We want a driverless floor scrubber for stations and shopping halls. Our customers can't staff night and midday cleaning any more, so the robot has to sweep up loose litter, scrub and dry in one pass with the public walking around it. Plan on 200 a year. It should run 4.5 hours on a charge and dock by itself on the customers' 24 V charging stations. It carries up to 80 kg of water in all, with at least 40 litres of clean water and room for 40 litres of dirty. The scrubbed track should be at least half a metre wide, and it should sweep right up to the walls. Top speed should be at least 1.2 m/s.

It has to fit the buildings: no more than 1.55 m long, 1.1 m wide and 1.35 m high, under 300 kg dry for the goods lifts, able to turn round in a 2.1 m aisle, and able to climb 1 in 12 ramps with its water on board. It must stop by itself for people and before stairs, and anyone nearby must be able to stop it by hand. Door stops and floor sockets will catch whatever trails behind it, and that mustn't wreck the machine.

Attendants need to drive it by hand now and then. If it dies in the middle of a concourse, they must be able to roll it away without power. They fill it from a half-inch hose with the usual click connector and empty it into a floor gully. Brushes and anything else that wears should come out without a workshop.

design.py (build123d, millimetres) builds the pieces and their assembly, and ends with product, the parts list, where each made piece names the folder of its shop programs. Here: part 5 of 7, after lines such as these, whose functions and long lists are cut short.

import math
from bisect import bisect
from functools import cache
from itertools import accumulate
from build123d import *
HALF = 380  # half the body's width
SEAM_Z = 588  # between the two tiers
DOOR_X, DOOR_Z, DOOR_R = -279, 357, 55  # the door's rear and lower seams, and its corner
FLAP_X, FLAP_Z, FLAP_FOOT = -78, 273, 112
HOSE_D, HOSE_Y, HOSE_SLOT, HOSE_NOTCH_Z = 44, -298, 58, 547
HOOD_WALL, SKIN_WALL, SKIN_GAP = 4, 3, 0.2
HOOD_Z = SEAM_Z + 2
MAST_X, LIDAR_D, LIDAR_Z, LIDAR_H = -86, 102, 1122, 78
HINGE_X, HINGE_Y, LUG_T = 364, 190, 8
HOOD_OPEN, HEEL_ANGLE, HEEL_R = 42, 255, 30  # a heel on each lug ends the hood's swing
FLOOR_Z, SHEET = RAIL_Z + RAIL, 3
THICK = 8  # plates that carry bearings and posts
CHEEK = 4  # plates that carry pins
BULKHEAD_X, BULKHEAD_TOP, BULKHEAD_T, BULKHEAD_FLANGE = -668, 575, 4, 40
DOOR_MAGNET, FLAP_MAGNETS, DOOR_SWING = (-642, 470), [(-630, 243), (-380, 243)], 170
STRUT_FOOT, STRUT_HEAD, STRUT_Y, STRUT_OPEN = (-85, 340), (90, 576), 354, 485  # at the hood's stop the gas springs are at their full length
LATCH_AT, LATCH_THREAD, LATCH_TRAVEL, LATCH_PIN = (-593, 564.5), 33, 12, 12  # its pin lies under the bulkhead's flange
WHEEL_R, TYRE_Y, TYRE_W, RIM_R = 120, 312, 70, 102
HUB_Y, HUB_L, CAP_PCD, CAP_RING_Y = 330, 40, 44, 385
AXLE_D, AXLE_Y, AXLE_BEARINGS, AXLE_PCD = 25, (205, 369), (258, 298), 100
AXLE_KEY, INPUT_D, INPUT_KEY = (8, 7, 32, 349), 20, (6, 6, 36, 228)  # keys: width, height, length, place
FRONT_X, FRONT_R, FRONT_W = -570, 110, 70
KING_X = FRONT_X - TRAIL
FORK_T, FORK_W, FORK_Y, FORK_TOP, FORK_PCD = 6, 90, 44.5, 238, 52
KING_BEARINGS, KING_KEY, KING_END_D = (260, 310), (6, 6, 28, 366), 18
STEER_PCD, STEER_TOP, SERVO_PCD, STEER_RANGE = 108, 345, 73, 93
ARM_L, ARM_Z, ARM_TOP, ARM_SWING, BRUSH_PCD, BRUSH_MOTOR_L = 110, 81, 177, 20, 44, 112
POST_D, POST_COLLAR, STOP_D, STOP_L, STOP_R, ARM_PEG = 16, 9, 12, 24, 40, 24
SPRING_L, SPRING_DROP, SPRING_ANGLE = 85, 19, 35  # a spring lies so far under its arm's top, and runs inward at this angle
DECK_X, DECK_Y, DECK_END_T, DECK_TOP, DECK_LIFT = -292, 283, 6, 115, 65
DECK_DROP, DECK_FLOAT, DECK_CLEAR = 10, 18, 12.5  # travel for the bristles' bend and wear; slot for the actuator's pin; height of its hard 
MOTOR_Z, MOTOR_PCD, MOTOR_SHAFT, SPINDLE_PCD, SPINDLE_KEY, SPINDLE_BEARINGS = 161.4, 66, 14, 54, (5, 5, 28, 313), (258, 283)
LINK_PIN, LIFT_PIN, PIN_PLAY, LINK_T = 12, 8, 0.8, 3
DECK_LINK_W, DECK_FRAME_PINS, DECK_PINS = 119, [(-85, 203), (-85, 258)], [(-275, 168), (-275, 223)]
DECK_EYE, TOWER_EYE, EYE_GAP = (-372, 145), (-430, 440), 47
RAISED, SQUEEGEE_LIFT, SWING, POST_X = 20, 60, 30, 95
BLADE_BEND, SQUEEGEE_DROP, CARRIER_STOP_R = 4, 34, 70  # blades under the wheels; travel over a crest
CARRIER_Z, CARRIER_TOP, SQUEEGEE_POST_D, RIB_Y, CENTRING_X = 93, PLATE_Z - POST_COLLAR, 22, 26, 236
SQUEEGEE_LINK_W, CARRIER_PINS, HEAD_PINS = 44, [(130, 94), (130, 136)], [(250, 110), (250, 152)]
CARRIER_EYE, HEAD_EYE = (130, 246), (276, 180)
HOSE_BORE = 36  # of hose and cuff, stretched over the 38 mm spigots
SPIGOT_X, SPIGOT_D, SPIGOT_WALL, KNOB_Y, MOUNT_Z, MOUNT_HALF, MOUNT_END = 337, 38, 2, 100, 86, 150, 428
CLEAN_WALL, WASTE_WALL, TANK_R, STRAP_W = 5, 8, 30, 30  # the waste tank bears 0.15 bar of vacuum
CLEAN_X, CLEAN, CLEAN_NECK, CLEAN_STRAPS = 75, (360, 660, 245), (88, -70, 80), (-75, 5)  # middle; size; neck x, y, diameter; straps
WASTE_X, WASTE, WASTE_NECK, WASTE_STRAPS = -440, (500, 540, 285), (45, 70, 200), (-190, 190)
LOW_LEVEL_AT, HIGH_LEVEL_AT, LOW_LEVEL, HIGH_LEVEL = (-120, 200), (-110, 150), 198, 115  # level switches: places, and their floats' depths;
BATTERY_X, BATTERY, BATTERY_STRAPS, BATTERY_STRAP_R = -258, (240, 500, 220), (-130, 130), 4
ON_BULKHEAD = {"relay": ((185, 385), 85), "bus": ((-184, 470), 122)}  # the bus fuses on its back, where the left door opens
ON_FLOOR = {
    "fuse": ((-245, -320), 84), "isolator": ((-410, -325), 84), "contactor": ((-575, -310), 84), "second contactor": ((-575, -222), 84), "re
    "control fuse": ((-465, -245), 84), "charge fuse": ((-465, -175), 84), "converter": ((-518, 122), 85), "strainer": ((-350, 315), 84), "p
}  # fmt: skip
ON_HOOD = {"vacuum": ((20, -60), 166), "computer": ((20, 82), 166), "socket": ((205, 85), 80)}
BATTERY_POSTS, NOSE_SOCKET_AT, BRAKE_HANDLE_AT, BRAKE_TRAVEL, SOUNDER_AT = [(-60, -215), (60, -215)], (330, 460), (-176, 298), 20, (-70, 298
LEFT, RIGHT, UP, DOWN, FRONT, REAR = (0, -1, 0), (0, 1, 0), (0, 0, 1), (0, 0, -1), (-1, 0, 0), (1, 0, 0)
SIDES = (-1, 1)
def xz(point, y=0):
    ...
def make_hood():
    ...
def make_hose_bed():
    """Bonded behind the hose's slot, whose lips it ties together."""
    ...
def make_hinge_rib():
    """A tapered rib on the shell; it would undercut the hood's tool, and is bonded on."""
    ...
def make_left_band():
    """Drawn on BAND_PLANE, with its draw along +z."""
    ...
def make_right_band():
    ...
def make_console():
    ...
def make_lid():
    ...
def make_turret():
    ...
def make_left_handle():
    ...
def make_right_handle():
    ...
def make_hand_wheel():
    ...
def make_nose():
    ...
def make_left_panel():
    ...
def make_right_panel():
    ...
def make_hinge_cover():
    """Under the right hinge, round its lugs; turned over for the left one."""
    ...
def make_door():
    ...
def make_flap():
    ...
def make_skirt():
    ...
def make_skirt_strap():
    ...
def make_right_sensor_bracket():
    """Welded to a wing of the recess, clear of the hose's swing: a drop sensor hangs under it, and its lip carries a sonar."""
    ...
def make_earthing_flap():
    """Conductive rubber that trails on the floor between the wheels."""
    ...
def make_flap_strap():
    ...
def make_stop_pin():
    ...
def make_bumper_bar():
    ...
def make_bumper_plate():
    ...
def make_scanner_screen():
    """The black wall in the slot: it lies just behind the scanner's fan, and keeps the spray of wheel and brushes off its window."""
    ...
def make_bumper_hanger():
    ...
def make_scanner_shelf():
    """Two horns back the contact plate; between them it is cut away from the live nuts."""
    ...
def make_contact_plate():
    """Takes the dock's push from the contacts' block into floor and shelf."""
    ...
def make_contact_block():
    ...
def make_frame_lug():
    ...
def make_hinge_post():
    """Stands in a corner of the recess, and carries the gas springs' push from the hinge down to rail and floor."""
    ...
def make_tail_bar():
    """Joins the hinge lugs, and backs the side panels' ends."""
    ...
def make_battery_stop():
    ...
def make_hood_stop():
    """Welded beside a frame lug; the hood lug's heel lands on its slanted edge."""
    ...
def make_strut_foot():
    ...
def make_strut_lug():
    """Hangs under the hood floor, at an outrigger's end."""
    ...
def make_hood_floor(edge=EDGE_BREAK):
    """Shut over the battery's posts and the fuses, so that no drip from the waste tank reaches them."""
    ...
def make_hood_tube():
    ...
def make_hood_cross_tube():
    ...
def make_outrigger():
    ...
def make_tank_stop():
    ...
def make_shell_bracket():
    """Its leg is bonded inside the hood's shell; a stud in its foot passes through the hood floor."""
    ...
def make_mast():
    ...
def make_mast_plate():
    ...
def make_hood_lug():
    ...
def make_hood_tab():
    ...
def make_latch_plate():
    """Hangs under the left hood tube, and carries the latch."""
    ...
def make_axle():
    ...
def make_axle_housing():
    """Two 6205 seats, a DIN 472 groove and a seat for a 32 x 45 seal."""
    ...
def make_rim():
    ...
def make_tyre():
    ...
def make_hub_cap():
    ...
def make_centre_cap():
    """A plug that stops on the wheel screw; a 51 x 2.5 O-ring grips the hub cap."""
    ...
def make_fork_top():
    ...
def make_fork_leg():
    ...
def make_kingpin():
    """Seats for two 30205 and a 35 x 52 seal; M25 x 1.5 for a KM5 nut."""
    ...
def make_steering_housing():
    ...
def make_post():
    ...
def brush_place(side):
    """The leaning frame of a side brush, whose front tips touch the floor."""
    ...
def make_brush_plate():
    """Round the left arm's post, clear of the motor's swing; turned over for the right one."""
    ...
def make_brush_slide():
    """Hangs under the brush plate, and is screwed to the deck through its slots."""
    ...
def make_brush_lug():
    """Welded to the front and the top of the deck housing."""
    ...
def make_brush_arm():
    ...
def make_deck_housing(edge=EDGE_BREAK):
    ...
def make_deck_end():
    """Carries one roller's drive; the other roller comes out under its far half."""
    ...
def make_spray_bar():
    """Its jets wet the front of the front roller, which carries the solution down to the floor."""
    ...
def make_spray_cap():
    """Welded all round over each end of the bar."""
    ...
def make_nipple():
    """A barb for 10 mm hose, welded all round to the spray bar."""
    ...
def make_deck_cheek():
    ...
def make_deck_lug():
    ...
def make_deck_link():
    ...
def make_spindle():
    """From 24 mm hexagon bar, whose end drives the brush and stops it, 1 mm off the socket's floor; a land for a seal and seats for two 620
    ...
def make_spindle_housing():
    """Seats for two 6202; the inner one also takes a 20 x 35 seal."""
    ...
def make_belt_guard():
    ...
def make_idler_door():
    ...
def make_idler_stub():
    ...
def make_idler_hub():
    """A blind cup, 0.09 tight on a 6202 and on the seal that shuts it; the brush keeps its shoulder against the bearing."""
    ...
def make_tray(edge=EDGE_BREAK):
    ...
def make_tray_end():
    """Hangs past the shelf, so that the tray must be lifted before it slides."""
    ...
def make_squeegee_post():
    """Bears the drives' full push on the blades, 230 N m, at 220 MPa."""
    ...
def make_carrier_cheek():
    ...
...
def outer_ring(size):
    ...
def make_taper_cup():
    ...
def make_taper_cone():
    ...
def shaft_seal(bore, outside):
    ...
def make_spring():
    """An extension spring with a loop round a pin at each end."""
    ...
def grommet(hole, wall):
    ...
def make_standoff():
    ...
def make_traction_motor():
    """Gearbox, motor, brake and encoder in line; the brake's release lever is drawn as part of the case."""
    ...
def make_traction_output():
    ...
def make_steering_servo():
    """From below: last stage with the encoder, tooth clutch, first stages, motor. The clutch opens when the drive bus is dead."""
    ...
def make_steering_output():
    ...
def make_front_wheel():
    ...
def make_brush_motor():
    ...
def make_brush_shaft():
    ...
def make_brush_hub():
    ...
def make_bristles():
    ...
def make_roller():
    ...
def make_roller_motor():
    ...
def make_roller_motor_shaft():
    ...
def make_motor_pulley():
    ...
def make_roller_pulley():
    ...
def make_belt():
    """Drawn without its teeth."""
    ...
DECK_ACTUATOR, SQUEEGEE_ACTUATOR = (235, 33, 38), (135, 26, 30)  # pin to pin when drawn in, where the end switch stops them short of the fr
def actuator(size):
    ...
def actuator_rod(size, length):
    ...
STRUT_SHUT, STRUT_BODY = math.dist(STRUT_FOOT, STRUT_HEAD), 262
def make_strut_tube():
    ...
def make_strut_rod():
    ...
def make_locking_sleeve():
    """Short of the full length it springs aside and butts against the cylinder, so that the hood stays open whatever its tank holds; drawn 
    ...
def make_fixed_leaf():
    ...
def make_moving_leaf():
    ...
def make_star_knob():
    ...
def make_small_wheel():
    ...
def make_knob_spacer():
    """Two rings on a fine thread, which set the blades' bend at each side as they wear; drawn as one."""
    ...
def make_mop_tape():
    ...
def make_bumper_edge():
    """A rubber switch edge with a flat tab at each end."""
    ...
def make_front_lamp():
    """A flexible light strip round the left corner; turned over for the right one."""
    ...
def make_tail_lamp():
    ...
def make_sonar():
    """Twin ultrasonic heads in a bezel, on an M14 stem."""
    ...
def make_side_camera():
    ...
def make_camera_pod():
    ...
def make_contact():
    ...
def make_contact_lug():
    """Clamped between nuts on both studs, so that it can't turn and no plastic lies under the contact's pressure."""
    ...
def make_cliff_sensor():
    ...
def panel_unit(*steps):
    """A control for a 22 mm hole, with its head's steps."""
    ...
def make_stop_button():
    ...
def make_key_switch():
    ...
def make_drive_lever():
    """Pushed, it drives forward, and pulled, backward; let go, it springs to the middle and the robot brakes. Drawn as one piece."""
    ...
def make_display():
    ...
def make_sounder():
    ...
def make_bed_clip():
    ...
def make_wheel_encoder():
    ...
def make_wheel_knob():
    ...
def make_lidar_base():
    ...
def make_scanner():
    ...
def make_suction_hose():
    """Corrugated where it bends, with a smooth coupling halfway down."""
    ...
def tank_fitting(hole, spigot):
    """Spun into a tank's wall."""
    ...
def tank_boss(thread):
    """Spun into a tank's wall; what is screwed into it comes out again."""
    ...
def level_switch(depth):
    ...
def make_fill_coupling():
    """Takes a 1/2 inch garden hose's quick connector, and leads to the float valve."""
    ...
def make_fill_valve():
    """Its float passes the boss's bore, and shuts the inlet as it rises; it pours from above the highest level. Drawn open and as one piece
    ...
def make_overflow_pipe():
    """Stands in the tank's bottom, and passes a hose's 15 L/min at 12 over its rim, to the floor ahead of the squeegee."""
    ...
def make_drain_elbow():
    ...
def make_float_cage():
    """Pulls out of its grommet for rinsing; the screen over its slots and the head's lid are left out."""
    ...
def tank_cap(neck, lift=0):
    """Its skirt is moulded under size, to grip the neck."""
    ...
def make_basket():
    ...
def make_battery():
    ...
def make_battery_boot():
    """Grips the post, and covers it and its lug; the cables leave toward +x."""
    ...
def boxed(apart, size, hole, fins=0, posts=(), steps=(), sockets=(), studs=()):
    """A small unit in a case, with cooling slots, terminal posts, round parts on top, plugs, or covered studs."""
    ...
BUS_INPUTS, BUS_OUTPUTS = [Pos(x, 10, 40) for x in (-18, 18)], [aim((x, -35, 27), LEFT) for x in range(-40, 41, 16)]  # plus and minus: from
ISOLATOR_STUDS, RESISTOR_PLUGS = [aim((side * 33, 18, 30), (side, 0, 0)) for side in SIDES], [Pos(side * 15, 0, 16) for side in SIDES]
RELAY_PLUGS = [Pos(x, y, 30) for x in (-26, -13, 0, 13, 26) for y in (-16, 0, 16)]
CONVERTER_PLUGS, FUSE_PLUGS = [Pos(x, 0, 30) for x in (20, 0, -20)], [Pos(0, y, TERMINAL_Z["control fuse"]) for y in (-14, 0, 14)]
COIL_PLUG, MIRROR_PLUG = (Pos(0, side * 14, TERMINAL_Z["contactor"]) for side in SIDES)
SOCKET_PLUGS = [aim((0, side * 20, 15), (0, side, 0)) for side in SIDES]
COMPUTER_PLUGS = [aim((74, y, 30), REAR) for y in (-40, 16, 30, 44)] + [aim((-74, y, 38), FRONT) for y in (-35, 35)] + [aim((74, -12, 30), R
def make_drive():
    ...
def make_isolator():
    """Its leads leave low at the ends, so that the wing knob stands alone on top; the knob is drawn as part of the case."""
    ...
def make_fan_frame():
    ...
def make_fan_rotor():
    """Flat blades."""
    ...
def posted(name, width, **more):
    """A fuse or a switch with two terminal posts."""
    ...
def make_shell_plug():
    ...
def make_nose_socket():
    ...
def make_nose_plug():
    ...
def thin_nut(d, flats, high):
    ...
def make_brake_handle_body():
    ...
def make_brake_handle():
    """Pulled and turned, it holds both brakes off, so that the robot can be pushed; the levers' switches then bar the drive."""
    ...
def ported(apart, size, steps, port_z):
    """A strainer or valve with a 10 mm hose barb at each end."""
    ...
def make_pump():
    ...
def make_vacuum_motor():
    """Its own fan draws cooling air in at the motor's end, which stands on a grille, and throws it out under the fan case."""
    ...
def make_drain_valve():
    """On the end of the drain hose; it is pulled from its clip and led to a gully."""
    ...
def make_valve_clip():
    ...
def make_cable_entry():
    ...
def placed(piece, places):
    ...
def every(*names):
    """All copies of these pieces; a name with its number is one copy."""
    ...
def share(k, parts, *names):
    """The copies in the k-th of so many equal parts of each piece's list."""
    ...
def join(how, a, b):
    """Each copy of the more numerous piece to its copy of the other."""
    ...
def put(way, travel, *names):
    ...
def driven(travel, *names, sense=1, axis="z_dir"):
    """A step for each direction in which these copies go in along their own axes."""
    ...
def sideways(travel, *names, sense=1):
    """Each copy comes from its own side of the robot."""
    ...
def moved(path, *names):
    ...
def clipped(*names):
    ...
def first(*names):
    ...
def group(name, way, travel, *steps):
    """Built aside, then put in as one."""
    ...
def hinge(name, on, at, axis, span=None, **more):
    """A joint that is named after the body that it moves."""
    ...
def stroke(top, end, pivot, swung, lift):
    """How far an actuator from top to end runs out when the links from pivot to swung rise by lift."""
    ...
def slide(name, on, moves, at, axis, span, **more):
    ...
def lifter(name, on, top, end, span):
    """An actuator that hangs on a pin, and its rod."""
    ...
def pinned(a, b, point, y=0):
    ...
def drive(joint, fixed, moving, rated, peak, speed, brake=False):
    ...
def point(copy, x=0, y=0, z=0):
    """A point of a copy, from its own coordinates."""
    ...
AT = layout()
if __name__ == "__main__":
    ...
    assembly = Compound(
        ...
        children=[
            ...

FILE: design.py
            *placed(make_right_sensor_bracket(), AT["Right sensor bracket"]),  # Right sensor bracket
            *placed(make_frame_lug(), AT["Frame lug"]),  # Frame lug
            *placed(make_hinge_post(), AT["Hinge post"]),  # Hinge post
            *placed(make_tail_bar(), AT["Tail bar"]),  # Tail bar
            *placed(make_hood_stop(), AT["Hood stop"]),  # Hood stop
            *placed(make_strut_foot(), AT["Strut foot"]),  # Strut foot
            *placed(make_battery_stop(), AT["Battery stop"]),  # Battery stop
            *placed(make_bumper_hanger(), AT["Bumper hanger"]),  # Bumper hanger
            *placed(make_scanner_shelf(), AT["Scanner shelf"]),  # Scanner shelf
            *placed(make_contact_plate(), AT["Contact plate"]),  # Contact plate
            *placed(make_bumper_plate(), AT["Bumper plate"]),  # Bumper plate
            *placed(make_scanner_screen(), AT["Scanner screen"]),  # Scanner screen
            *placed(make_bumper_bar(), AT["Bumper bar"]),  # Bumper bar
            *placed(make_bumper_edge(), AT["Bumper edge"]),  # Bumper edge
            *placed(button_screw(5, 16), AT["Bumper screw"]),  # Bumper screw
            *placed(lock_nut(5), AT["Bumper nut"]),  # Bumper nut
            *placed(make_earthing_flap(), AT["Earthing flap"]),  # Earthing flap
            *placed(make_flap_strap(), AT["Flap strap"]),  # Flap strap
            *placed(button_screw(5, 12), AT["Flap strap screw"]),  # Flap strap screw
            *placed(grommet(46, SHEET), AT["Floor grommet"]),  # Floor grommet
            *placed(make_axle_housing(), AT["Axle housing"]),  # Axle housing
            *placed(make_axle(), AT["Axle"]),  # Axle
            *placed(inner_ring(6205), AT["Axle bearing inner ring"]),  # Axle bearing inner ring
            *placed(outer_ring(6205), AT["Axle bearing outer ring"]),  # Axle bearing outer ring
            *placed(make_circlip(), AT["Axle circlip"]),  # Axle circlip
            *placed(shaft_seal(32, 45), AT["Axle seal"]),  # Axle seal
            *placed(sleeve(25.05, 32, HUB_Y - AXLE_BEARINGS[1] - 15), AT["Seal sleeve"]),  # Seal sleeve
            *placed(parallel_key(INPUT_KEY), AT["Input key"]),  # Input key
            *placed(parallel_key(AXLE_KEY), AT["Wheel key"]),  # Wheel key
            *placed(make_traction_motor(), AT["Traction motor"]),  # Traction motor
            *placed(make_traction_output(), AT["Traction output"]),  # Traction output
            *placed(cap_screw(8, 30), AT["Traction screw"]),  # Traction screw
            *placed(make_rim(), AT["Rim"]),  # Rim
            *placed(make_tyre(), AT["Tyre"]),  # Tyre
            *placed(sleeve(10.5, 32, 3), AT["Wheel washer"]),  # Wheel washer
            *placed(button_screw(10, 20), AT["Wheel screw, thread lock"]),  # Wheel screw, thread lock
            *placed(make_hub_cap(), AT["Hub cap"]),  # Hub cap
            *placed(button_screw(4, 12), AT["Hub cap screw"]),  # Hub cap screw
            *placed(make_centre_cap(), AT["Centre cap"]),  # Centre cap
            *placed(make_centre_cap_ring(), AT["Centre cap ring"]),  # Centre cap ring
            *placed(make_steering_housing(), AT["Steering housing"]),  # Steering housing
            *placed(cap_screw(8, 20), AT["Steering housing screw"]),  # Steering housing screw
            *placed(make_taper_cup(), AT["Taper cup"]),  # Taper cup
            *placed(make_taper_cone(), AT["Taper cone"]),  # Taper cone
            *placed(shaft_seal(35, 52), AT["Kingpin seal"]),  # Kingpin seal
            *placed(make_kingpin(), AT["Kingpin"]),  # Kingpin
            *placed(sleeve(25, 38, 7), AT["Kingpin nut"]),  # Kingpin nut
            *placed(parallel_key(KING_KEY), AT["Kingpin key"]),  # Kingpin key
            *placed(make_steering_servo(), AT["Steering servo"]),  # Steering servo
            *placed(make_steering_output(), AT["Steering output"]),  # Steering output
            *placed(cap_screw(5, 20), AT["Servo screw"]),  # Servo screw
            *placed(make_fork_top(), AT["Fork top"]),  # Fork top
            *placed(make_fork_leg(), AT["Fork leg"]),  # Fork leg
            *placed(cap_screw(8, 16), AT["Fork screw, thread lock"]),  # Fork screw, thread lock
            *placed(make_front_wheel(), AT["Front wheel"]),  # Front wheel
            *placed(inner_ring(6204), AT["Front bearing inner ring"]),  # Front bearing inner ring
            *placed(outer_ring(6204), AT["Front bearing outer ring"]),  # Front bearing outer ring
            *placed(sleeve(20.2, 27, FRONT_W - 28, 14 - FRONT_W / 2), AT["Front inner spacer"]),  # Front inner spacer
            *placed(sleeve(20.2, 27, FORK_Y - FRONT_W / 2), AT["Front spacer"]),  # Front spacer
            *placed(make_axle_bolt(), AT["Axle bolt"]),  # Axle bolt
            *placed(sleeve(17, 30, 3), AT["Axle washer"]),  # Axle washer
            *placed(make_axle_nut(), AT["Axle nut"]),  # Axle nut
            *placed(make_brush_plate(), AT["Brush plate"]),  # Brush plate
            *placed(make_brush_slide(), AT["Brush slide"]),  # Brush slide
            *placed(sleeve(8.4, 16, 1.6), AT["Slide washer"]),  # Slide washer
            *placed(cap_screw(8, 16), AT["Slide screw"]),  # Slide screw
            *placed(make_post(), AT["Post"]),  # Post
            *placed(lock_nut(12), AT["Post nut"]),  # Post nut
            *placed(flanged_bush(POST_D, CHEEK), AT["Post bush"]),  # Post bush
            *placed(e_clip(POST_D), AT["Post clip"]),  # Post clip
            *placed(make_stop_pin(), AT["Stop pin"]),  # Stop pin
            *placed(neck_pin(SPRING_DROP + POST_COLLAR + THICK + 4), AT["Frame peg"]),  # Frame peg
            *placed(neck_pin(SPRING_DROP + 4), AT["Arm peg"]),  # Arm peg
            *placed(make_spring(), AT["Spring"]),  # Spring
            *placed(make_brush_arm(), AT["Brush arm"]),  # Brush arm
            *placed(make_brush_motor(), AT["Brush motor"]),  # Brush motor
            *placed(make_brush_shaft(), AT["Brush shaft"]),  # Brush shaft
            *placed(cap_screw(4, 12), AT["Brush motor screw"]),  # Brush motor screw
            *placed(make_brush_hub(), AT["Brush hub"]),  # Brush hub
            *placed(make_bristles(), AT["Bristles"]),  # Bristles
            *placed(sleeve(5.3, 20, 1.5), AT["Brush washer"]),  # Brush washer
            *placed(cap_screw(5, 12), AT["Brush screw, thread lock"]),  # Brush screw, thread lock
            *placed(make_deck_housing(), AT["Deck housing"]),  # Deck housing
            *placed(make_deck_end(), AT["Deck end"]),  # Deck end
            *placed(make_spray_bar(), AT["Spray bar"]),  # Spray bar
            *placed(make_spray_cap(), AT["Spray cap"]),  # Spray cap
            *placed(make_nipple(), AT["Nipple"]),  # Nipple
            *placed(make_deck_cheek(), AT["Deck cheek"]),  # Deck cheek
            *placed(make_deck_lug(), AT["Deck lug"]),  # Deck lug
            *placed(make_brush_lug(), AT["Brush lug"]),  # Brush lug
            *placed(make_spindle_housing(), AT["Spindle housing"]),  # Spindle housing
            *placed(button_screw(5, 10), AT["Spindle housing screw"]),  # Spindle housing screw
            *placed(make_spindle(), AT["Spindle"]),  # Spindle
            *placed(inner_ring(6202), AT["Spindle bearing inner ring"]),  # Spindle bearing inner ring
            *placed(outer_ring(6202), AT["Spindle bearing outer ring"]),  # Spindle bearing outer ring
            *placed(shaft_seal(20, 35), AT["Spindle seal"]),  # Spindle seal
            *placed(sleeve(15.1, 20, 14), AT["Spindle spacer"]),  # Spindle spacer
            *placed(parallel_key(SPINDLE_KEY), AT["Spindle key"]),  # Spindle key
            *placed(make_roller_pulley(), AT["Roller pulley"]),  # Roller pulley
            *placed(sleeve(6.4, 20, 1.6), AT["Pulley washer"]),  # Pulley washer
            *placed(button_screw(6, 12), AT["Pulley screw, thread lock"]),  # Pulley screw, thread lock
            *placed(make_roller_motor(), AT["Roller motor"]),  # Roller motor
            *placed(make_roller_motor_shaft(), AT["Roller motor shaft"]),  # Roller motor shaft
            *placed(cap_screw(5, 12), AT["Roller motor screw"]),  # Roller motor screw
            *placed(make_motor_pulley(), AT["Motor pulley"]),  # Motor pulley
            *placed(set_screw(4, 6), AT["Pulley set screw"]),  # Pulley set screw
            *placed(make_belt(), AT["Belt"]),  # Belt
            *placed(make_belt_guard(), AT["Belt guard"]),  # Belt guard
            *placed(button_screw(4, 8), AT["Guard screw"]),  # Guard screw
            *placed(make_roller(), AT["Roller"]),  # Roller
            *placed(make_idler_door(), AT["Idler door"]),  # Idler door
            *placed(make_idler_stub(), AT["Idler stub"]),  # Idler stub
            *placed(button_screw(6, 20), AT["Idler screw, thread lock"]),  # Idler screw, thread lock
            *placed(inner_ring(6202), AT["Idler bearing inner ring"]),  # Idler bearing inner ring
            *placed(outer_ring(6202), AT["Idler bearing outer ring"]),  # Idler bearing outer ring
            *placed(shaft_seal(20, 35), AT["Idler seal"]),  # Idler seal
            *placed(make_idler_hub(), AT["Idler hub"]),  # Idler hub
            *placed(make_thumb_screw(), AT["Thumb screw"]),  # Thumb screw
            *placed(make_tray(), AT["Tray"]),  # Tray
            *placed(make_tray_end(), AT["Tray end"]),  # Tray end
            *placed(make_deck_link(), AT["Deck link"]),  # Deck link
            *placed(flanged_bush(LINK_PIN, LINK_T), AT["Deck bush"]),  # Deck bush
            *placed(clevis_pin(12, 130), AT["Deck pin"]),  # Deck pin
            *placed(e_clip(12), AT["Deck pin clip"]),  # Deck pin clip
            *placed(actuator(DECK_ACTUATOR), AT["Deck actuator"]),  # Deck actuator
            *placed(actuator_rod(DECK_ACTUATOR, math.dist(TOWER_EYE, DECK_EYE)), AT["Deck rod"]),  # Deck rod
            *placed(clevis_pin(8, 55), AT["Lift pin"]),  # Lift pin
            *placed(e_clip(8), AT["Lift pin clip"]),  # Lift pin clip
            *placed(sleeve(8.2, 14, 15), AT["Eye spacer"]),  # Eye spacer
            *placed(make_carrier_cheek(), AT["Carrier cheek"]),  # Carrier cheek
            *placed(make_carrier_top(), AT["Carrier top"]),  # Carrier top
            *placed(make_carrier_foot(), AT["Carrier foot"]),  # Carrier foot
            *placed(make_squeegee_post(), AT["Squeegee post"]),  # Squeegee post
            *placed(lock_nut(20), AT["Squeegee post nut"]),  # Squeegee post nut
            *placed(flanged_bush(SQUEEGEE_POST_D, CHEEK, 1.5), AT["Carrier bush"]),  # Carrier bush
            *placed(make_shaft_circlip(), AT["Carrier clip"]),  # Carrier clip
            *placed(make_squeegee_link(), AT["Squeegee link"]),  # Squeegee link
            *placed(flanged_bush(LINK_PIN, LINK_T), AT["Squeegee bush"]),  # Squeegee bush
            *placed(clevis_pin(12, 55), AT["Squeegee pin"]),  # Squeegee pin
            *placed(e_clip(12), AT["Squeegee pin clip"]),  # Squeegee pin clip
            *placed(sleeve(8.1, LINK_PIN - 0.03, EYE_GAP), AT["Pitch sleeve"]),  # Pitch sleeve
            *placed(sleeve(8.4, 16, 1.6), AT["Pitch washer"]),  # Pitch washer
            *placed(cap_screw(8, 70), AT["Pitch screw"]),  # Pitch screw
            *placed(lock_nut(8), AT["Pitch nut"]),  # Pitch nut
            *placed(actuator(SQUEEGEE_ACTUATOR), AT["Squeegee actuator"]),  # Squeegee actuator
            *placed(actuator_rod(SQUEEGEE_ACTUATOR, math.dist(CARRIER_EYE, HEAD_EYE)), AT["Squeegee rod"]),  # Squeegee rod
            *placed(make_mount_plate(), AT["Mount plate"]),  # Mount plate
            *placed(make_head_plate(), AT["Head plate"]),  # Head plate
            *placed(make_head_cheek(), AT["Head cheek"]),  # Head cheek
            *placed(make_wheel_cheek(), AT["Wheel cheek"]),  # Wheel cheek
            *placed(make_squeegee_body(), AT["Squeegee body"]),  # Squeegee body
            *placed(make_spigot(), AT["Spigot"]),  # Spigot
            *placed(make_front_blade(), AT["Front blade"]),  # Front blade
            *placed(make_rear_blade(), AT["Rear blade"]),  # Rear blade
            *placed(make_front_strap(), AT["Front strap"]),  # Front strap
            *placed(make_rear_strap(), AT["Rear strap"]),  # Rear strap
            *placed(button_screw(5, 16), AT["Blade screw"]),  # Blade screw
            *placed(make_knob_spacer(), AT["Knob spacer"]),  # Knob spacer
            *placed(make_star_knob(), AT["Star knob"]),  # Star knob
            *placed(sleeve(HOSE_BORE, 46, 52), AT["Cuff"]),  # Cuff
            *placed(make_small_wheel(), AT["Small wheel"]),  # Small wheel
            *placed(shoulder_screw(20), AT["Small wheel screw"]),  # Small wheel screw
            *placed(make_mop_holder(), AT["Mop holder"]),  # Mop holder
            *placed(make_mop_tape(), AT["Mop tape"]),  # Mop tape
            *placed(make_mop(), AT["Mop"]),  # Mop
            *placed(button_screw(5, 16), AT["Mop screw"]),  # Mop screw
            *placed(lock_nut(5), AT["Mop nut"]),  # Mop nut
            *placed(make_nose(), AT["Nose"]),  # Nose
            *placed(make_left_panel(), AT["Left panel"]),  # Left panel
            *placed(make_right_panel(), AT["Right panel"]),  # Right panel
            *placed(make_door(), AT["Door"]),  # Door
            *placed(make_flap(), AT["Flap"]),  # Flap
            *placed(make_rivet_nut(), AT["Rivet nut"]),  # Rivet nut
            *placed(sleeve(5.3, 10, 1), AT["Nose washer"]),  # Nose washer
            *placed(button_screw(5, 20), AT["Nose screw"]),  # Nose screw
            *placed(make_bonding_stud(), AT["Panel stud"]),  # Panel stud
            *placed(lock_nut(5), AT["Panel nut"]),  # Panel nut
            *placed(button_screw(5, 10), AT["Tail screw"]),  # Tail screw
            *placed(make_hinge_cover(), AT["Hinge cover"]),  # Hinge cover
            *placed(button_screw(5, 20), AT["Hinge cover screw"]),  # Hinge cover screw
            *placed(make_fixed_leaf(), AT["Fixed leaf"]),  # Fixed leaf
            *placed(make_moving_leaf(), AT["Moving leaf"]),  # Moving leaf
            *placed(make_hinge_screw(), AT["Hinge screw"]),  # Hinge screw
            *placed(turned((0, 0), (6, 0), (6, 2), (0, 2)), AT["Door magnet"]),  # Door magnet
            *placed(turned((0, 0), (10, 0), (10, 2), (0, 2)), AT["Flap magnet"]),  # Flap magnet
            *placed(make_bonding_stud(), AT["Skirt stud"]),  # Skirt stud
            *placed(make_skirt(), AT["Skirt"]),  # Skirt
            *placed(make_skirt_strap(), AT["Skirt strap"]),  # Skirt strap
            *placed(lock_nut(5), AT["Skirt nut"]),  # Skirt nut
            *placed(make_front_lamp(), AT["Front lamp"]),  # Front lamp
            *placed(make_sonar(), AT["Nose sonar"]),  # Nose sonar
            *placed(sleeve(14, 21, 5), AT["Nose sonar nut"]),  # Nose sonar nut
            *placed(make_contact_block(), AT["Contact block"]),  # Contact block
            *placed(button_screw(5, 16), AT["Block screw"]),  # Block screw
            *placed(make_contact(), AT["Charging contact"]),  # Charging contact
            *placed(sleeve(6.4, 12, 1.6), AT["Contact washer"]),  # Contact washer
            *placed(thin_nut(6, 10, 3), AT["Contact thin nut"]),  # Contact thin nut
            *placed(make_contact_lug(), AT["Contact lug"]),  # Contact lug
            *placed(lock_nut(6), AT["Contact nut"]),  # Contact nut
            *placed(make_scanner(), AT["Scanner"]),  # Scanner
            *placed(cap_screw(4, 12), AT["Scanner screw"]),  # Scanner screw
            *placed(make_cliff_sensor(), AT["Cliff sensor"]),  # Cliff sensor
            *placed(cap_screw(4, 10), AT["Cliff sensor screw"]),  # Cliff sensor screw
            *placed(make_sonar(), AT["Rear sonar"]),  # Rear sonar
            *placed(sleeve(14, 21, 5), AT["Rear sonar nut"]),  # Rear sonar nut
            *placed(make_sounder(), AT["Sounder"]),  # Sounder
            *placed(sleeve(22, 28, 5), AT["Sounder nut"]),  # Sounder nut
            *placed(make_drive(), AT["Traction drive"]),  # Traction drive
            *placed(make_drive(), AT["Roller drive"]),  # Roller drive
            *placed(make_drive(), AT["Auxiliary drive"]),  # Auxiliary drive
            *placed(boxed(ON_FLOOR["converter"][1], (68, 46, 30), 5.5, sockets=CONVERTER_PLUGS), AT["Converter"]),  # Converter
            *placed(boxed(ON_BULKHEAD["relay"][1], (68, 52, 30), 4.5, sockets=RELAY_PLUGS), AT["Safety relay"]),  # Safety relay
            *placed(cap_screw(4, 8), AT["Drive screw"]),  # Drive screw
            *placed(boxed(ON_BULKHEAD["bus"][1], (108, 70, 40), 4.5, studs=BUS_INPUTS + BUS_OUTPUTS), AT["Bus fuses"]),  # Bus fuses
            *placed(cap_screw(4, 8), AT["Bus fuse screw"]),  # Bus fuse screw
            *placed(make_standoff(), AT["Standoff"]),  # Standoff
            *placed(make_controller_board(), AT["Controller board"]),  # Controller board
            *placed(cap_screw(3, 6), AT["Board screw"]),  # Board screw
            *placed(make_cable_entry(), AT["Cable entry"]),  # Cable entry
            *placed(make_electrics_cover(), AT["Electrics cover"]),  # Electrics cover
            *placed(button_screw(4, 8), AT["Cover screw"]),  # Cover screw
            *placed(make_nose_socket(), AT["Nose socket"]),  # Nose socket
            *placed(thin_nut(16, 19, 3), AT["Nose socket nut"]),  # Nose socket nut
            *placed(make_nose_plug(), AT["Nose plug"]),  # Nose plug
            *placed(make_isolator(), AT["Isolator"]),  # Isolator
            *placed(posted("fuse", 32), AT["Main fuse"]),  # Main fuse
            *placed(posted("control fuse", 44, sockets=FUSE_PLUGS), AT["Control fuse"]),  # Control fuse
            *placed(posted("charge fuse", 32), AT["Charge fuse"]),  # Charge fuse
            *placed(posted("contactor", 56, sockets=[COIL_PLUG, MIRROR_PLUG]), AT["Contactor"]),  # Contactor
            *placed(boxed(ON_FLOOR["resistor"][1], (50, 22, 16), 5.5, sockets=RESISTOR_PLUGS), AT["Precharge resistor"]),  # Precharge resistor
            *placed(sleeve(9.2, 17, 26), AT["Terminal boot"]),  # Terminal boot
            *placed(ported(ON_FLOOR["strainer"][1], (56, 50, 40), [(46, 40, 110)], 26), AT["Strainer"]),  # Strainer
            *placed(make_pump(), AT["Pump"]),  # Pump
            *placed(ported(ON_FLOOR["valve"][1], (44, 36, 36), [(30, 36, 76)], 24), AT["Solenoid valve"]),  # Solenoid valve
            *placed(lock_nut(5), AT["Unit nut"]),  # Unit nut
            *placed(make_drain_valve(), AT["Drain valve"]),  # Drain valve
            *placed(make_valve_clip(), AT["Valve clip"]),  # Valve clip
            *placed(clinch_stud(5, 15), AT["Drain valve stud"]),  # Drain valve stud
            *placed(lock_nut(5), AT["Drain valve nut"]),  # Drain valve nut
            *placed(p_clip(18), AT["Tube clip"]),  # Tube clip
            *placed(clinch_stud(5, 12), AT["Tube clip stud"]),  # Tube clip stud
            *placed(lock_nut(5), AT["Tube clip nut"]),  # Tube clip nut
            *placed(grommet(24, SHEET), AT["Tube grommet"]),  # Tube grommet
            *placed(make_brake_handle_body(), AT["Brake handle body"]),  # Brake handle body
            *placed(make_brake_handle(), AT["Brake handle"]),  # Brake handle
            *placed(thin_nut(16, 24, 8), AT["Brake handle nut"]),  # Brake handle nut
            *placed(hose_clip(15), AT["Hose clip"]),  # Hose clip
            *placed(hose_clip(15), AT["Deck hose clip"]),  # Deck hose clip
            *placed(hose_clip(HOSE_D, 12), AT["Drain hose clip"]),  # Drain hose clip
            *placed(sleeve(HOSE_BORE, HOSE_D, 30, -16), AT["Drain cuff"]),  # Drain cuff
            *placed(hose_clip(18), AT["Level hose clip"]),  # Level hose clip
            *placed(make_battery_mat(), AT["Battery mat"]),  # Battery mat
            *placed(make_battery(), AT["Battery"]),  # Battery
            *placed(make_battery_boot(), AT["Battery boot"]),  # Battery boot
            *placed(make_battery_strap(), AT["Battery strap"]),  # Battery strap
            *placed(pad(BATTERY[0] - 20), AT["Battery pad"]),  # Battery pad
            *placed(make_clean_tank(), AT["Clean tank"]),  # Clean tank
            *placed(tank_fitting(20, 10), AT["Outlet fitting"]),  # Outlet fitting
            *placed(tank_boss(24), AT["Tank boss"]),  # Tank boss
            *placed(tank_boss(48), AT["Wide tank boss"]),  # Wide tank boss
            *placed(make_fill_valve(), AT["Fill valve"]),  # Fill valve
            *placed(make_overflow_pipe(), AT["Overflow pipe"]),  # Overflow pipe
            *placed(make_fill_coupling(), AT["Fill coupling"]),  # Fill coupling
            *placed(thin_nut(16, 24, 8), AT["Fill coupling nut"]),  # Fill coupling nut
            *placed(grommet(40, SHEET), AT["Fill grommet"]),  # Fill grommet
            *placed(make_drain_elbow(), AT["Drain elbow"]),  # Drain elbow
            *placed(level_switch(LOW_LEVEL), AT["Low level switch"]),  # Low level switch
            *placed(level_switch(HIGH_LEVEL), AT["High level switch"]),  # High level switch
            *placed(tank_cap(CLEAN_NECK[2]), AT["Filler cap"]),  # Filler cap
            *placed(make_clean_strap(), AT["Clean strap"]),  # Clean strap
            *placed(pad(CLEAN[1] - 2 * TANK_R), AT["Clean pad"]),  # Clean pad
            *placed(lock_nut(6), AT["Strap nut"]),  # Strap nut
            *placed(turned((0, 0), (12, 0), (10, SEAM_Z - BULKHEAD_TOP), (0, SEAM_Z - BULKHEAD_TOP)), AT["Hood buffer"]),  # Hood buffer
            *placed(make_hood_floor(), AT["Hood floor"]),  # Hood floor
            *placed(make_hood_tube(), AT["Hood tube"]),  # Hood tube
            *placed(make_hood_cross_tube(), AT["Hood cross tube"]),  # Hood cross tube
            *placed(make_outrigger(), AT["Outrigger"]),  # Outrigger
            *placed(make_tank_stop(), AT["Tank stop"]),  # Tank stop
            *placed(make_strut_lug(), AT["Strut lug"]),  # Strut lug
            *placed(make_hood_lug(), AT["Hood lug"]),  # Hood lug
            *placed(make_hood_tab(), AT["Hood tab"]),  # Hood tab
            *placed(make_mast(), AT["Mast"]),  # Mast
            *placed(make_mast_plate(), AT["Mast plate"]),  # Mast plate
            *placed(make_latch_plate(), AT["Latch plate"]),  # Latch plate
            *placed(make_latch_body(), AT["Latch body"]),  # Latch body
            *placed(make_latch_pin(), AT["Latch pin"]),  # Latch pin
            *placed(thin_nut(20, 30, 10), AT["Latch nut"]),  # Latch nut
            *placed(clevis_pin(12, 17), AT["Hood pin"]),  # Hood pin
            *placed(e_clip(12), AT["Hood pin clip"]),  # Hood pin clip
            *placed(make_strut_tube(), AT["Strut tube"]),  # Strut tube
            *placed(make_strut_rod(), AT["Strut rod"]),  # Strut rod
            *placed(make_strut_tube(), AT["Locking strut tube"]),  # Locking strut tube
            *placed(make_strut_rod(), AT["Locking strut rod"]),  # Locking strut rod
            *placed(make_locking_sleeve(), AT["Locking sleeve"]),  # Locking sleeve
            *placed(sleeve(8.2, 14, 4.5), AT["Strut spacer"]),  # Strut spacer
            *placed(shoulder_screw(16), AT["Strut screw"]),  # Strut screw
            *placed(grommet(46, HOOD_Z - SEAM_Z), AT["Hood grommet"]),  # Hood grommet
            *placed(grommet(56, HOOD_Z - SEAM_Z), AT["Drain grommet"]),  # Drain grommet
            *placed(make_waste_tank(), AT["Waste tank"]),  # Waste tank
            *placed(tank_fitting(40, SPIGOT_D), AT["Inlet fitting"]),  # Inlet fitting
            *placed(tank_fitting(40, SPIGOT_D), AT["Drain fitting"]),  # Drain fitting
            *placed(grommet(72, WASTE_WALL), AT["Float grommet"]),  # Float grommet
            *placed(make_float_cage(), AT["Float cage"]),  # Float cage
            *placed(Sphere(28), AT["Float ball"]),  # Float ball
            *placed(turned((0, 6), (40, 6), (40, 21), (0, 21)), AT["Float filter"]),  # Float filter
            *placed(make_basket(), AT["Basket"]),  # Basket
            *placed(tank_cap(WASTE_NECK[2], 1), AT["Tank lid"]),  # Tank lid
            *placed(make_waste_strap(), AT["Waste strap"]),  # Waste strap
            *placed(pad(WASTE[1] - 2 * TANK_R), AT["Waste pad"]),  # Waste pad
            *placed(cap_screw(5, 12), AT["Waste strap screw"]),  # Waste strap screw
            *placed(make_vacuum_motor(), AT["Vacuum motor"]),  # Vacuum motor
            *placed(boxed(ON_HOOD["computer"][1], (148, 110, 56), 5.5, fins=10, sockets=COMPUTER_PLUGS), AT["Computer"]),  # Computer
            *placed(make_fan_frame(), AT["Fan frame"]),  # Fan frame
            *placed(make_fan_rotor(), AT["Fan rotor"]),  # Fan rotor
            *placed(cap_screw(4, 12), AT["Fan screw"]),  # Fan screw
            *placed(lock_nut(4), AT["Fan nut"]),  # Fan nut
            *placed(boxed(ON_HOOD["socket"][1], (60, 40, 28), 5.5, sockets=SOCKET_PLUGS), AT["Shell socket"]),  # Shell socket
            *placed(make_shell_plug(), AT["Shell plug"]),  # Shell plug
            *placed(cap_screw(5, 12), AT["Hood unit screw"]),  # Hood unit screw
            *placed(lock_nut(5), AT["Hood floor nut"]),  # Hood floor nut
            *placed(make_lidar_base(), AT["Lidar base"]),  # Lidar base
            *placed(turned((0, 14), (LIDAR_D / 2 - 0.5, 14), (LIDAR_D / 2 - 0.5, 55), (0, 55)), AT["Lidar window"]),  # Lidar window
            *placed(turned((0, 55), (LIDAR_D / 2, 55), (LIDAR_D / 2, LIDAR_H, 4), (0, LIDAR_H)), AT["Lidar cap"]),  # Lidar cap
            *placed(cap_screw(5, 12), AT["Lidar screw"]),  # Lidar screw
            *placed(make_hood(), AT["Hood"]),  # Hood
            *placed(make_hose_bed(), AT["Hose bed"]),  # Hose bed

            *placed(grommet(HOSE_D + 6, SKIN_WALL), AT["Bed grommet"]),  # Bed grommet
            *placed(make_bed_clip(), AT["Bed clip"]),  # Bed clip
            *placed(button_screw(4, 12), AT["Bed clip screw"]),  # Bed clip screw
            *placed(lock_nut(4), AT["Bed clip nut"]),  # Bed clip nut
            *placed(make_hinge_rib(), AT["Hinge rib"]),  # Hinge rib
            *placed(make_left_band(), AT["Left band"]),  # Left band
            *placed(make_right_band(), AT["Right band"]),  # Right band
            *placed(make_console(), AT["Console"]),  # Console
            *placed(make_lid(), AT["Lid"]),  # Lid
            *placed(turned((0, 0), (6, 0), (6, 4), (0, 4)), AT["Lid magnet"]),  # Lid magnet
            *placed(turned((0, 0), (13, 0), (13, 1.5), (0, 1.5)), AT["Lid keeper"]),  # Lid keeper
            *placed(make_turret(), AT["Turret"]),  # Turret
            *placed(button_screw(4, 12), AT["Hood screw"]),  # Hood screw
            *placed(make_shell_bracket(), AT["Shell bracket"]),  # Shell bracket
            *placed(clinch_stud(5, 12), AT["Shell stud"]),  # Shell stud
            *placed(lock_nut(5), AT["Shell nut"]),  # Shell nut
            *placed(button_screw(4, 16), AT["Band screw"]),  # Band screw
            *placed(lock_nut(4), AT["Band nut"]),  # Band nut
            *placed(make_left_handle(), AT["Left handle"]),  # Left handle
            *placed(make_right_handle(), AT["Right handle"]),  # Right handle
            *placed(sleeve(6.4, 20, 1.6), AT["Handle washer"]),  # Handle washer
            *placed(button_screw(6, 20), AT["Handle screw"]),  # Handle screw
            *placed(make_sonar(), AT["Band sonar"]),  # Band sonar
            *placed(sleeve(14, 21, 5), AT["Band sonar nut"]),  # Band sonar nut
            *placed(make_side_camera(), AT["Side camera"]),  # Side camera
            *placed(make_camera_pod(), AT["Camera pod"]),  # Camera pod
            *placed(make_tail_lamp(), AT["Tail lamp"]),  # Tail lamp
            *placed(make_stop_button(), AT["Stop button"]),  # Stop button
            *placed(panel_unit((22, 4, 8)), AT["Start button"]),  # Start button
            *placed(make_key_switch(), AT["Key switch"]),  # Key switch
            *placed(make_drive_lever(), AT["Drive lever"]),  # Drive lever
            *placed(make_display(), AT["Display"]),  # Display
            *placed(make_wheel_encoder(), AT["Wheel encoder"]),  # Wheel encoder
            *placed(turned((0, -10), (5, -10), (5, 22), (0, 22)), AT["Wheel encoder shaft"]),  # Wheel encoder shaft
            *placed(sleeve(22, 28, 5), AT["Control nut"]),  # Control nut
            *placed(make_hand_wheel(), AT["Hand wheel"]),  # Hand wheel
            *placed(set_screw(5, 10), AT["Hand wheel screw"]),  # Hand wheel screw
            *placed(make_wheel_knob(), AT["Wheel knob"]),  # Wheel knob
            *placed(make_suction_hose(), AT["Suction hose"]),  # Suction hose
        ]
    )

    NAMED = list(enumerate(zip(("left", "right"), SIDES)))
    DECK_STROKE = [stroke(TOWER_EYE, DECK_EYE, DECK_FRAME_PINS[0], DECK_PINS[0], lift) for lift in (DECK_LIFT, -DECK_DROP)]
    *SQUEEGEE_STROKE, BLADES_DOWN = [stroke(CARRIER_EYE, HEAD_EYE, CARRIER_PINS[0], HEAD_PINS[0], lift - RAISED) for lift in (SQUEEGEE_LIFT, -SQUEEGEE_DROP, BLADE_BEND)]
    STRUT_WAY = (Vector(xz(STRUT_HEAD)) - Vector(xz(STRUT_FOOT))).normalized()

    # ------------------------------------------------------------ what holds together
    # Hexagon nuts are self-locking, but for the thin ones, which are set with thread lock; screws in tapped metal have a locking patch.
    welds = [
        ("Cross tube", ["Rail-1"]), ("Cross tube", ["Rail-2"]), ("Floor", "Rail"), ("Hanger", "Rail"), ("Axle tie", "Hanger"),
        ("Steering plate", share(0, 2, "Cross tube")), ("Post plate", ["Cross tube-4"]), ("Post rib", "Post plate"), ("Post rib", ["Cross tube-4"]), ("Centring plate", "Rail"),
        ("Frame cheek", ["Cross tube-3"]), ("Tower cheek", "Floor"), ("Side wall", "Floor"), ("Bulkhead", "Floor"), ("Bulkhead", "Side wall"),
        ("Recess wall", "Rail"), ("Recess wall", "Floor"), ("Hinge post", "Recess wall"), ("Frame lug", "Recess wall"), ("Frame lug", "Hinge post"), ("Tail bar", "Frame lug"), ("Battery stop", "Floor"),
        ("Hood stop", "Frame lug"), ("Stop pin", every("Brush plate", "Post plate")), ("Strut foot", "Floor"), ("Bumper hanger", "Rail"),
        ("Scanner shelf", "Bumper hanger"), ("Contact plate", "Scanner shelf"), ("Contact plate", "Floor"), ("Bumper plate", "Bumper hanger"), ("Bumper bar", "Bumper plate"),
        ("Scanner screen", "Bumper plate"), ("Left sensor bracket", "Recess wall"), ("Right sensor bracket", "Recess wall"),
        ("Fork leg", "Fork top"), ("Deck end", "Deck housing"), ("Spray bar", "Deck housing"), ("Spray cap", "Spray bar"), ("Nipple", "Spray bar"), ("Deck cheek", "Deck housing"), ("Deck lug", "Deck housing"),
        ("Brush lug", "Deck housing"), ("Brush slide", "Brush plate"), ("Tray end", "Tray"),
        ("Carrier top", "Carrier cheek"), ("Carrier foot", "Carrier cheek"), ("Head cheek", "Head plate"), ("Wheel cheek", "Mount plate"), ("Spigot", "Squeegee body"),
        ("Hood tube", "Hood floor"), ("Hood cross tube", "Hood floor"), ("Outrigger", "Hood tube"), ("Outrigger", "Hood floor"), ("Strut lug", "Hood floor"), ("Tank stop", "Hood tube"), ("Hood lug", "Hood tube"),
        ("Hood tab", "Hood floor"), ("Latch plate", "Hood floor"), ("Mast", ["Hood cross tube-2"]), ("Mast plate", "Mast"),
    ]  # fmt: skip
    bonds = [
        ("Bumper edge", "Bumper bar"), ("Tyre", "Rim"), ("Mop tape", "Mop holder"), ("Mop tape", "Mop"), ("Front lamp", "Nose"), ("Panel stud", every("Left panel", "Right panel")),
        ("Moving leaf", ["Door-1", "Flap-1", "Door-2", "Flap-2"]), ("Door magnet", "Door"), ("Flap magnet", "Flap"), ("Skirt stud", "Flap"), ("Hood buffer", "Bulkhead"),
        ("Battery mat", "Floor"), ("Cable entry", "Bulkhead"), ("Lid magnet", "Lid"), ("Lid keeper", "Hood"), ("Turret", "Console"), ("Tail lamp", "Console"),
        ("Side camera", every("Left band", "Right band")), ("Camera pod", "Hood"), ("Shell bracket", "Hood"), ("Hose bed", "Hood"), ("Hinge rib", "Hood"), ("Battery pad", "Battery strap"), ("Clean pad", "Clean strap"), ("Waste pad", "Waste strap"),
    ]  # fmt: skip
    spin_welds = [("Outlet fitting", "Clean tank"), ("Tank boss", 2 * every("Clean tank") + every("Waste tank")), ("Wide tank boss", "Clean tank"), ("Inlet fitting", "Waste tank"), ("Drain fitting", "Waste tank")]
    presses = [
        ("Axle bearing inner ring", "Axle"), ("Axle bearing outer ring", "Axle housing"), ("Axle seal", "Axle housing"), ("Centre cap ring", "Centre cap"), ("Centre cap ring", "Hub cap"),
        ("Unit stud", "Floor"), ("Strap stud", "Floor"), ("Clip stud", "Floor"), ("Drain valve stud", "Recess wall"), ("Tube clip stud", "Recess wall"), ("Shell stud", "Shell bracket"),
        ("Taper cup", "Steering housing"), ("Kingpin seal", "Steering housing"), ("Front bearing outer ring", "Front wheel"),
        ("Post bush", "Brush arm"), ("Carrier bush", every("Carrier top", "Carrier foot")),
        ("Frame peg", every("Brush plate", "Post plate", "Post plate")), ("Arm peg", every("Brush arm", "Carrier top", "Carrier top")),
        ("Spindle bearing outer ring", "Spindle housing"), ("Idler bearing outer ring", "Idler hub"), ("Idler bearing inner ring", "Idler stub"), ("Spindle seal", "Spindle housing"), ("Idler seal", "Idler hub"),
        ("Deck bush", "Deck link"), ("Squeegee bush", "Squeegee link"), ("Cuff", every("Spigot", "Vacuum motor")), ("Filler cap", "Clean tank"), ("Tank lid", "Waste tank"),
        ("Suction hose", "Inlet fitting"), ("Drain cuff", every("Drain fitting", "Drain valve")), ("Float grommet", "Waste tank"), ("Float cage", "Float grommet"), ("Battery boot", "Battery"), ("Terminal boot", every("Main fuse", "Contactor", "Control fuse", "Charge fuse")),
    ]  # fmt: skip
    joins = [row for how, pairs in (("weld", welds + spin_welds), ("glue", bonds), ("press", presses)) for a, b in pairs for row in join(how, a, b)]
    joins += join("magnet", "Lid magnet", "Lid keeper") + join("rests", "Tray", "Deck housing") + join("crimp", "Rivet nut", "Side wall") + join("clamp", "Valve clip", "Drain valve") + join("clamp", "Bed clip", "Suction hose") + join("clamp", "Drain hose clip", "Drain cuff")

    # ------------------------------------------------------------ what moves
    joints = [hinge(f"{name} wheel", "frame", (0, side * AXLE_BEARINGS[1], WHEEL_R), LEFT) for _, (name, side) in NAMED]
    # the steering has no stop: its range is the controller's; without power its clutch is open, and the wheel castors right round
    joints += [hinge("steering", "frame", (KING_X, 0, KING_BEARINGS[0]), UP, [-STEER_RANGE, STEER_RANGE]), hinge("front wheel", "steering", (FRONT_X, 0, FRONT_R), LEFT)]
    joints += [hinge("lower link", "frame", xz(DECK_FRAME_PINS[0]), RIGHT), hinge("upper link", "frame", xz(DECK_FRAME_PINS[1]), RIGHT), hinge("deck", "lower link", xz(DECK_PINS[0]), RIGHT)]
    joints += lifter("deck", "frame", TOWER_EYE, DECK_EYE, DECK_STROKE)
    # the squeegee has its whole swing on the floor; lifted, it is centred by its springs and held within the centring plate
    joints += [hinge("carrier", "frame", (POST_X, 0, CARRIER_TOP), UP, [-SWING, SWING], after={"squeegee lift": BLADES_DOWN})]
    joints += [hinge("lower squeegee link", "carrier", xz(CARRIER_PINS[0]), RIGHT), hinge("upper squeegee link", "carrier", xz(CARRIER_PINS[1]), RIGHT), hinge("squeegee", "lower squeegee link", xz(HEAD_PINS[0]), RIGHT)]
    joints += lifter("squeegee", "carrier", CARRIER_EYE, HEAD_EYE, SQUEEGEE_STROKE)
    # with the waste tank drained, the gas springs leave 50 N to lift at the nose, and hold the hood open with 40 N to spare; a tube on the left one locks it there
    joints += [hinge("hood", "frame", (HINGE_X, 0, SEAM_Z), RIGHT, [0, HOOD_OPEN], after={"hood latch": LATCH_TRAVEL}, holds_by=["Latch pin-1", "Bulkhead-1"])]
    joints += [slide("hood latch", "hood", "hood latch", point("Latch body-1"), REAR, [0, LATCH_TRAVEL], holds_by=["Latch pin-1", "Latch body-1"])]
    joints += [slide("brake release", "frame", "brake release", point("Brake handle-1"), REAR, [0, BRAKE_TRAVEL], holds_by=["Brake handle-1", "Brake handle body-1"])]
    joints += [hinge("hand wheel", "hood", point("Hand wheel-1"), Plane(AT["Hand wheel"][0]).z_dir), hinge("fan", "hood", point("Fan rotor-1"), UP)]
    loops = [pinned("upper link", "deck", DECK_PINS[1]), pinned("upper squeegee link", "squeegee", HEAD_PINS[1])]
    loops += [pinned("deck rod", "deck", DECK_EYE), pinned("squeegee rod", "squeegee", HEAD_EYE)]
    stops = [{"joint": "carrier", "at": side * SWING, "between": ["Carrier top-1", "Stop pin-3"]} for side in SIDES]
    stops += [{"joint": "hood", "at": 0, "between": ["Hood floor-1", "Hood buffer-1"]}, {"joint": "hood", "at": HOOD_OPEN, "between": ["Hood lug-1", "Hood stop-1"]}]
    couples, drives = [], []
    for k, (name, side) in NAMED:
        n, end, out, upright = k + 1, ("front", "rear")[k], (0, side, 0), side * Plane(brush_place(side)).z_dir
        joints += [
            hinge(f"{name} arm", "deck", point(f"Post-{n}", z=ARM_TOP), upright, [0, ARM_SWING]),
            hinge(f"{name} brush", f"{name} arm", point(f"Brush hub-{n}", z=ARM_Z), upright),
            hinge(f"{end} roller", "deck", point(f"Spindle-{n}", z=DECK_Y), out),
            hinge(f"{end} motor", "deck", point(f"Roller motor-{n}", z=DECK_Y), out),
            hinge(f"{name} support wheel", "squeegee", point(f"Small wheel-{n}"), LEFT),
            hinge(f"{name} end roller", "squeegee", point(f"Small wheel-{n + 2}"), UP),
            hinge(f"{name} door", "frame", (DOOR_X, side * HALF, DOOR_Z), (0, 0, -side), [0, DOOR_SWING], holds_by=[f"Door magnet-{n}", f"Side wall-{n}"]),
            hinge(f"{name} flap", "frame", (FLAP_X, side * HALF, FLAP_Z), (side, 0, 0), [0, DOOR_SWING], holds_by=[f"Flap magnet-{2 * n}", f"Side wall-{n}"]),
            hinge(f"{name} strut", "hood", xz(STRUT_HEAD, side * STRUT_Y), RIGHT),
            slide(f"{name} strut rod", f"{name} strut", f"{name} strut rod", xz(STRUT_HEAD, side * STRUT_Y), -STRUT_WAY, [0, STRUT_OPEN - STRUT_SHUT]),
        ]
        loops += [pinned(f"{name} strut rod", "frame", STRUT_FOOT, side * STRUT_Y)]
        stops += [{"joint": f"{name} arm", "at": at, "between": [f"Brush arm-{n}", f"Stop pin-{n}"]} for at in (0, ARM_SWING)]
        couples += [{"follows": f"{end} motor", "drive": f"{end} roller", "between": [f"Motor pulley-{n}", f"Roller pulley-{n}"], "belt": f"Belt-{n}"}]
        drives += [
            drive(f"{name} wheel", f"Traction motor-{n}", f"Traction output-{n}", 32, 63, 642, True),
            drive(f"{name} brush", f"Brush motor-{n}", f"Brush shaft-{n}", 4, 8, 720),
            drive(f"{end} roller", f"Roller motor-{n}", f"Roller motor shaft-{n}", 4.5, 9, 4500),
        ]
    drives += [
        drive("steering", "Steering servo-1", "Steering output-1", 27, 50, 90),
        drive("deck lift", "Deck actuator-1", "Deck rod-1", 1000, 1200, 12, True),
        drive("squeegee lift", "Squeegee actuator-1", "Squeegee rod-1", 500, 600, 12, True),
    ]
    sprung = zip(every("Spring"), ("deck", "deck", "frame", "frame"), ("left arm", "right arm", "carrier", "carrier"))
    springs = [{"copy": copy, "from": [fixed, list(point(copy))], "to": [moving, list(point(copy, SPRING_L))]} for copy, fixed, moving in sprung]

    # ------------------------------------------------------------ order of assembly
    order = first("Rail") + put(UP, 60, "Cross tube") + put(DOWN, 60, "Post plate") + put(UP, 60, "Post rib") + group("floor unit", UP, 40, first("Floor"), driven(20, "Unit stud", "Strap stud", "Clip stud", sense=-1)) + sideways(150, "Hanger")
    order += put(DOWN, 300, "Steering plate", "Centring plate", "Frame cheek", "Bumper hanger") + put(DOWN, 300, "Stop pin-3") + put(UP, 150, "Tower cheek", "Strut foot", "Battery stop") + sideways(30, "Side wall")
    order += put(DOWN, 60, "Axle tie") + put(UP, 300, "Bulkhead") + group("recess unit", REAR, 100, first("Recess wall"), driven(20, "Drain valve stud", "Tube clip stud", sense=-1))
    order += put(REAR, 120, "Hinge post", "Left sensor bracket", "Right sensor bracket") + put(REAR, 120, "Frame lug") + put(UP, 40, "Hood stop") + put(REAR, 60, "Tail bar")
    order += put(FRONT, 150, "Scanner shelf") + put(FRONT, 60, "Contact plate") + group("bumper unit", DOWN, 150, first("Bumper plate"), put(UP, 20, "Scanner screen")) + put(FRONT, 250, "Bumper bar") + put(UP, 280, "Floor grommet", "Hood buffer") + put(REAR, 120, "Tube grommet", "Fill grommet")
    order += driven(20, "Rivet nut") + put(DOWN, 300, "Loom clip", "Motor cable clip", "Actuator cable clip") + put(DOWN, 300, "Clip nut")
    order += moved([(0, 0, -3), (-120, 0, 0)], "Scanner") + put(UP, 100, "Scanner screw") + put(FRONT, 280, "Bumper edge") + driven(20, "Bumper screw") + driven(20, "Bumper nut")
    order += moved([(0, 0, -3), (-120, 0, 0)], *every("Cliff sensor")[:4]) + put(DOWN, 100, *every("Cliff sensor")[4:]) + put(UP, 280, *every("Cliff sensor screw")[:8])
    order += moved([(0, 0, 55), (150, 0, 0)], *every("Cliff sensor screw")[8:]) + put(REAR, 100, "Rear sonar") + moved([(-20, 0, 0), (0, 0, 35), (150, 0, 0)], "Rear sonar nut")
    order += put(REAR, 150, "Brake handle body", "Brake handle") + put(REAR, 150, "Sounder", "Fill coupling") + moved([(-45, 0, 0), (0, 0, -160)], "Brake handle nut", "Sounder nut") + put(FRONT, 40, "Fill coupling nut")
    contacts = first("Contact block"), put(FRONT, 30, "Charging contact"), *(put(REAR, 30, name) for name in ("Contact washer", "Contact thin nut", "Contact lug", "Contact nut"))
    order += group("contact unit", FRONT, 60, *contacts) + put(FRONT, 40, "Block screw")
    order += moved([(0, 0, -60), (0, 40, 0)], *share(1, 2, "Frame peg")) + put(DOWN, 310, "Squeegee post") + put(UP, 180, "Squeegee post nut")
    order += driven(12, "Earthing flap") + driven(12, "Flap strap") + driven(20, "Flap strap screw")
    order += group(
        "carrier unit", [[0, 0, -182], [400, 0, 0]], None, first("Carrier cheek"), put(UP, 10, "Carrier top"), put(FRONT, 60, "Carrier foot"), driven(110, "Carrier bush"), put(UP, 40, *share(1, 2, "Arm peg"))
    )  # fmt: skip
    order += put(DOWN, 60, "Carrier clip") + put(DOWN, 20, *share(1, 2, "Spring"))
    for k, (name, side) in NAMED:  # rear axles
        own, out, back = (lambda *names: share(k, 2, *names)), (0, side, 0), (0, -side, 0)
        inner, outer = (share(2 * k + i, 4, "Axle bearing inner ring", "Axle bearing outer ring") for i in (0, 1))
        order += moved([(0, -6 * side, 0), (-150, 0, 0), (0, 0, -200)], *own("Traction motor", "Traction output"))
        order += group(
            f"{name} axle", out, 200, first(*own("Axle")), put(back, 80, *inner), put(out, 80, *outer), put(out, 130, *own("Axle housing")), put(back, 60, *own("Axle circlip")),
            put(out, 70, *own("Seal sleeve")), put(out, 70, *own("Axle seal")), driven(60, *own("Input key", "Wheel key")),
        )  # fmt: skip
    order += driven(130, "Traction screw")
    order += group(
        "steering unit", DOWN, 550, first("Steering housing"), put(DOWN, 40, "Taper cup-1", "Taper cone-1"), put(UP, 50, "Taper cup-2", "Taper cone-2"), put(DOWN, 20, "Kingpin seal"),
        put(DOWN, 150, "Kingpin"), put(UP, 70, "Kingpin nut"), driven(50, "Kingpin key"), put(UP, 60, "Steering servo", "Steering output"), put(UP, 200, "Servo screw"),
    )  # fmt: skip
    order += put(DOWN, 280, "Steering housing screw") + group("fork", DOWN, 250, first("Fork top"), put(DOWN, 10, "Fork leg")) + put(DOWN, 250, "Fork screw, thread lock")
    left_bearing, right_bearing = (share(k, 2, "Front bearing inner ring", "Front bearing outer ring") for k in (0, 1))
    order += group(
        "front wheel unit", DOWN, 240, first("Front wheel"), put(LEFT, 20, *left_bearing), put(RIGHT, 70, "Front inner spacer"), put(RIGHT, 20, *right_bearing), driven(10, "Front spacer")
    )  # fmt: skip
    order += driven(350, "Axle bolt", "Axle washer") + driven(350, "Axle nut")
    deck = first("Deck housing") + group("spray unit", DOWN, 130, first("Spray bar"), driven(10, "Spray cap"), put(UP, 20, "Nipple"))
    deck += driven(20, "Deck end") + put(UP, 130, "Deck cheek", "Deck lug", "Brush lug") + put(UP, 20, "Deck hose clip")
    for k, (name, side) in NAMED:  # roller drives
        own, out, back = (lambda *names: share(k, 2, *names)), (0, side, 0), (0, -side, 0)
        inner, outer = (share(2 * k + i, 4, "Spindle bearing inner ring", "Spindle bearing outer ring") for i in (0, 1))
        deck += group(
            f"{name} spindle unit", out, 100, first(*own("Spindle housing")), put(back, 20, *inner), put(out, 40, *own("Spindle spacer")), put(out, 20, *outer),
            put(back, 20, *own("Spindle seal")), put(back, 100, *own("Spindle")), driven(40, *own("Spindle key")),
        )  # fmt: skip
        deck += moved([(0, -47 * side, 0), (0, 0, 150)], *own("Roller motor", "Roller motor shaft"))
    deck += driven(50, "Spindle housing screw", "Roller motor screw") + driven(50, "Roller pulley", "Motor pulley") + driven(12, "Pulley set screw") + driven(10, "Pulley washer") + driven(20, "Pulley screw, thread lock")
    deck += driven(40, "Belt") + driven(60, "Belt guard") + driven(60, "Guard screw") + driven(620, "Roller", sense=-1)
    for k, (name, side) in NAMED:  # roller doors, on the far side
        own, out, back = (lambda *names: share(k, 2, *names)), (0, -side, 0), (0, side, 0)
        deck += group(
            f"{name} idler unit", out, 80, first(*own("Idler door")), put(back, 10, *own("Idler stub")), put(out, 20, *own("Idler screw, thread lock")),
            put(back, 30, *own("Idler seal")), put(back, 20, *own("Idler bearing inner ring", "Idler bearing outer ring")), put(back, 30, *own("Idler hub")),
        )  # fmt: skip
    deck += driven(50, "Thumb screw") + group("tray unit", [[0, 0, 5], [0, -620, 0]], None, first("Tray"), sideways(10, "Tray end"))
    for k, (name, side) in NAMED:  # side brush units
        own, up = (lambda *names: share(k, 2, *names)), tuple(Plane(brush_place(side)).z_dir)
        down, plate, arm = tuple(-v for v in up), (f"Stop pin-{k + 1}", f"Frame peg-{k + 1}"), (f"Brush arm-{k + 1}", f"Arm peg-{k + 1}")
        arm_steps = first(arm[0]), driven(20, *own("Post bush")), put(up, 40, arm[1]), put(up, 140, *own("Brush motor", "Brush shaft")), put(down, 60, *own("Brush motor screw"))
        deck += group(
            f"{name} brush unit", FRONT, 150, first(*own("Brush plate")), put(down, 20, *own("Brush slide")), put(down, 30, *plate), put(down, 40, *own("Post")), put(up, 30, *own("Post nut")),
            group(f"{name} arm unit", down, 140, *arm_steps), clipped(*own("Post clip")), put(down, 20, f"Spring-{k + 1}"),
        )  # fmt: skip
    deck += driven(130, "Slide washer") + driven(130, "Slide screw")
    order += moved([(50, 0, 0), (0, 0, -280)], "Squeegee actuator", "Squeegee rod") + moved([(0, 0, 17), (40, 0, 0)], *share(2, 4, "Eye spacer")) + put(LEFT, 70, "Lift pin-3")
    for k in (1, 0):
        order += group(f"deck link {k + 1}", [[-60, 0, 0], [0, 0, -300]], None, first(f"Deck link-{k + 1}"), driven(10, *share(k, 2, "Deck bush")))
        order += group(f"squeegee link {k + 1}", REAR, 250, first(f"Squeegee link-{k + 1}"), driven(10, *share(k, 2, "Squeegee bush")))
    order += put(LEFT, 140, *share(0, 2, "Deck pin")) + put(LEFT, 70, "Squeegee pin-1", "Squeegee pin-2") + group("deck unit", DOWN, 260, deck) + put(LEFT, 140, *share(1, 2, "Deck pin"))
    order += driven(350, "Deck actuator", "Deck rod", sense=-1, axis="x_dir") + put(UP, 160, *share(0, 4, "Eye spacer")) + put(FRONT, 40, *share(1, 4, "Eye spacer"))
    order += moved([(0, -70, 0), (0, 0, 200)], "Lift pin-1") + moved([(0, -70, 0), (-60, 0, 0), (0, 0, -160)], "Lift pin-2")
    order += put(LEFT, 60, "Pitch sleeve") + group("squeegee head", REAR, 200, first("Head plate"), put(UP, 20, "Head cheek")) + put(REAR, 100, *share(3, 4, "Eye spacer"))
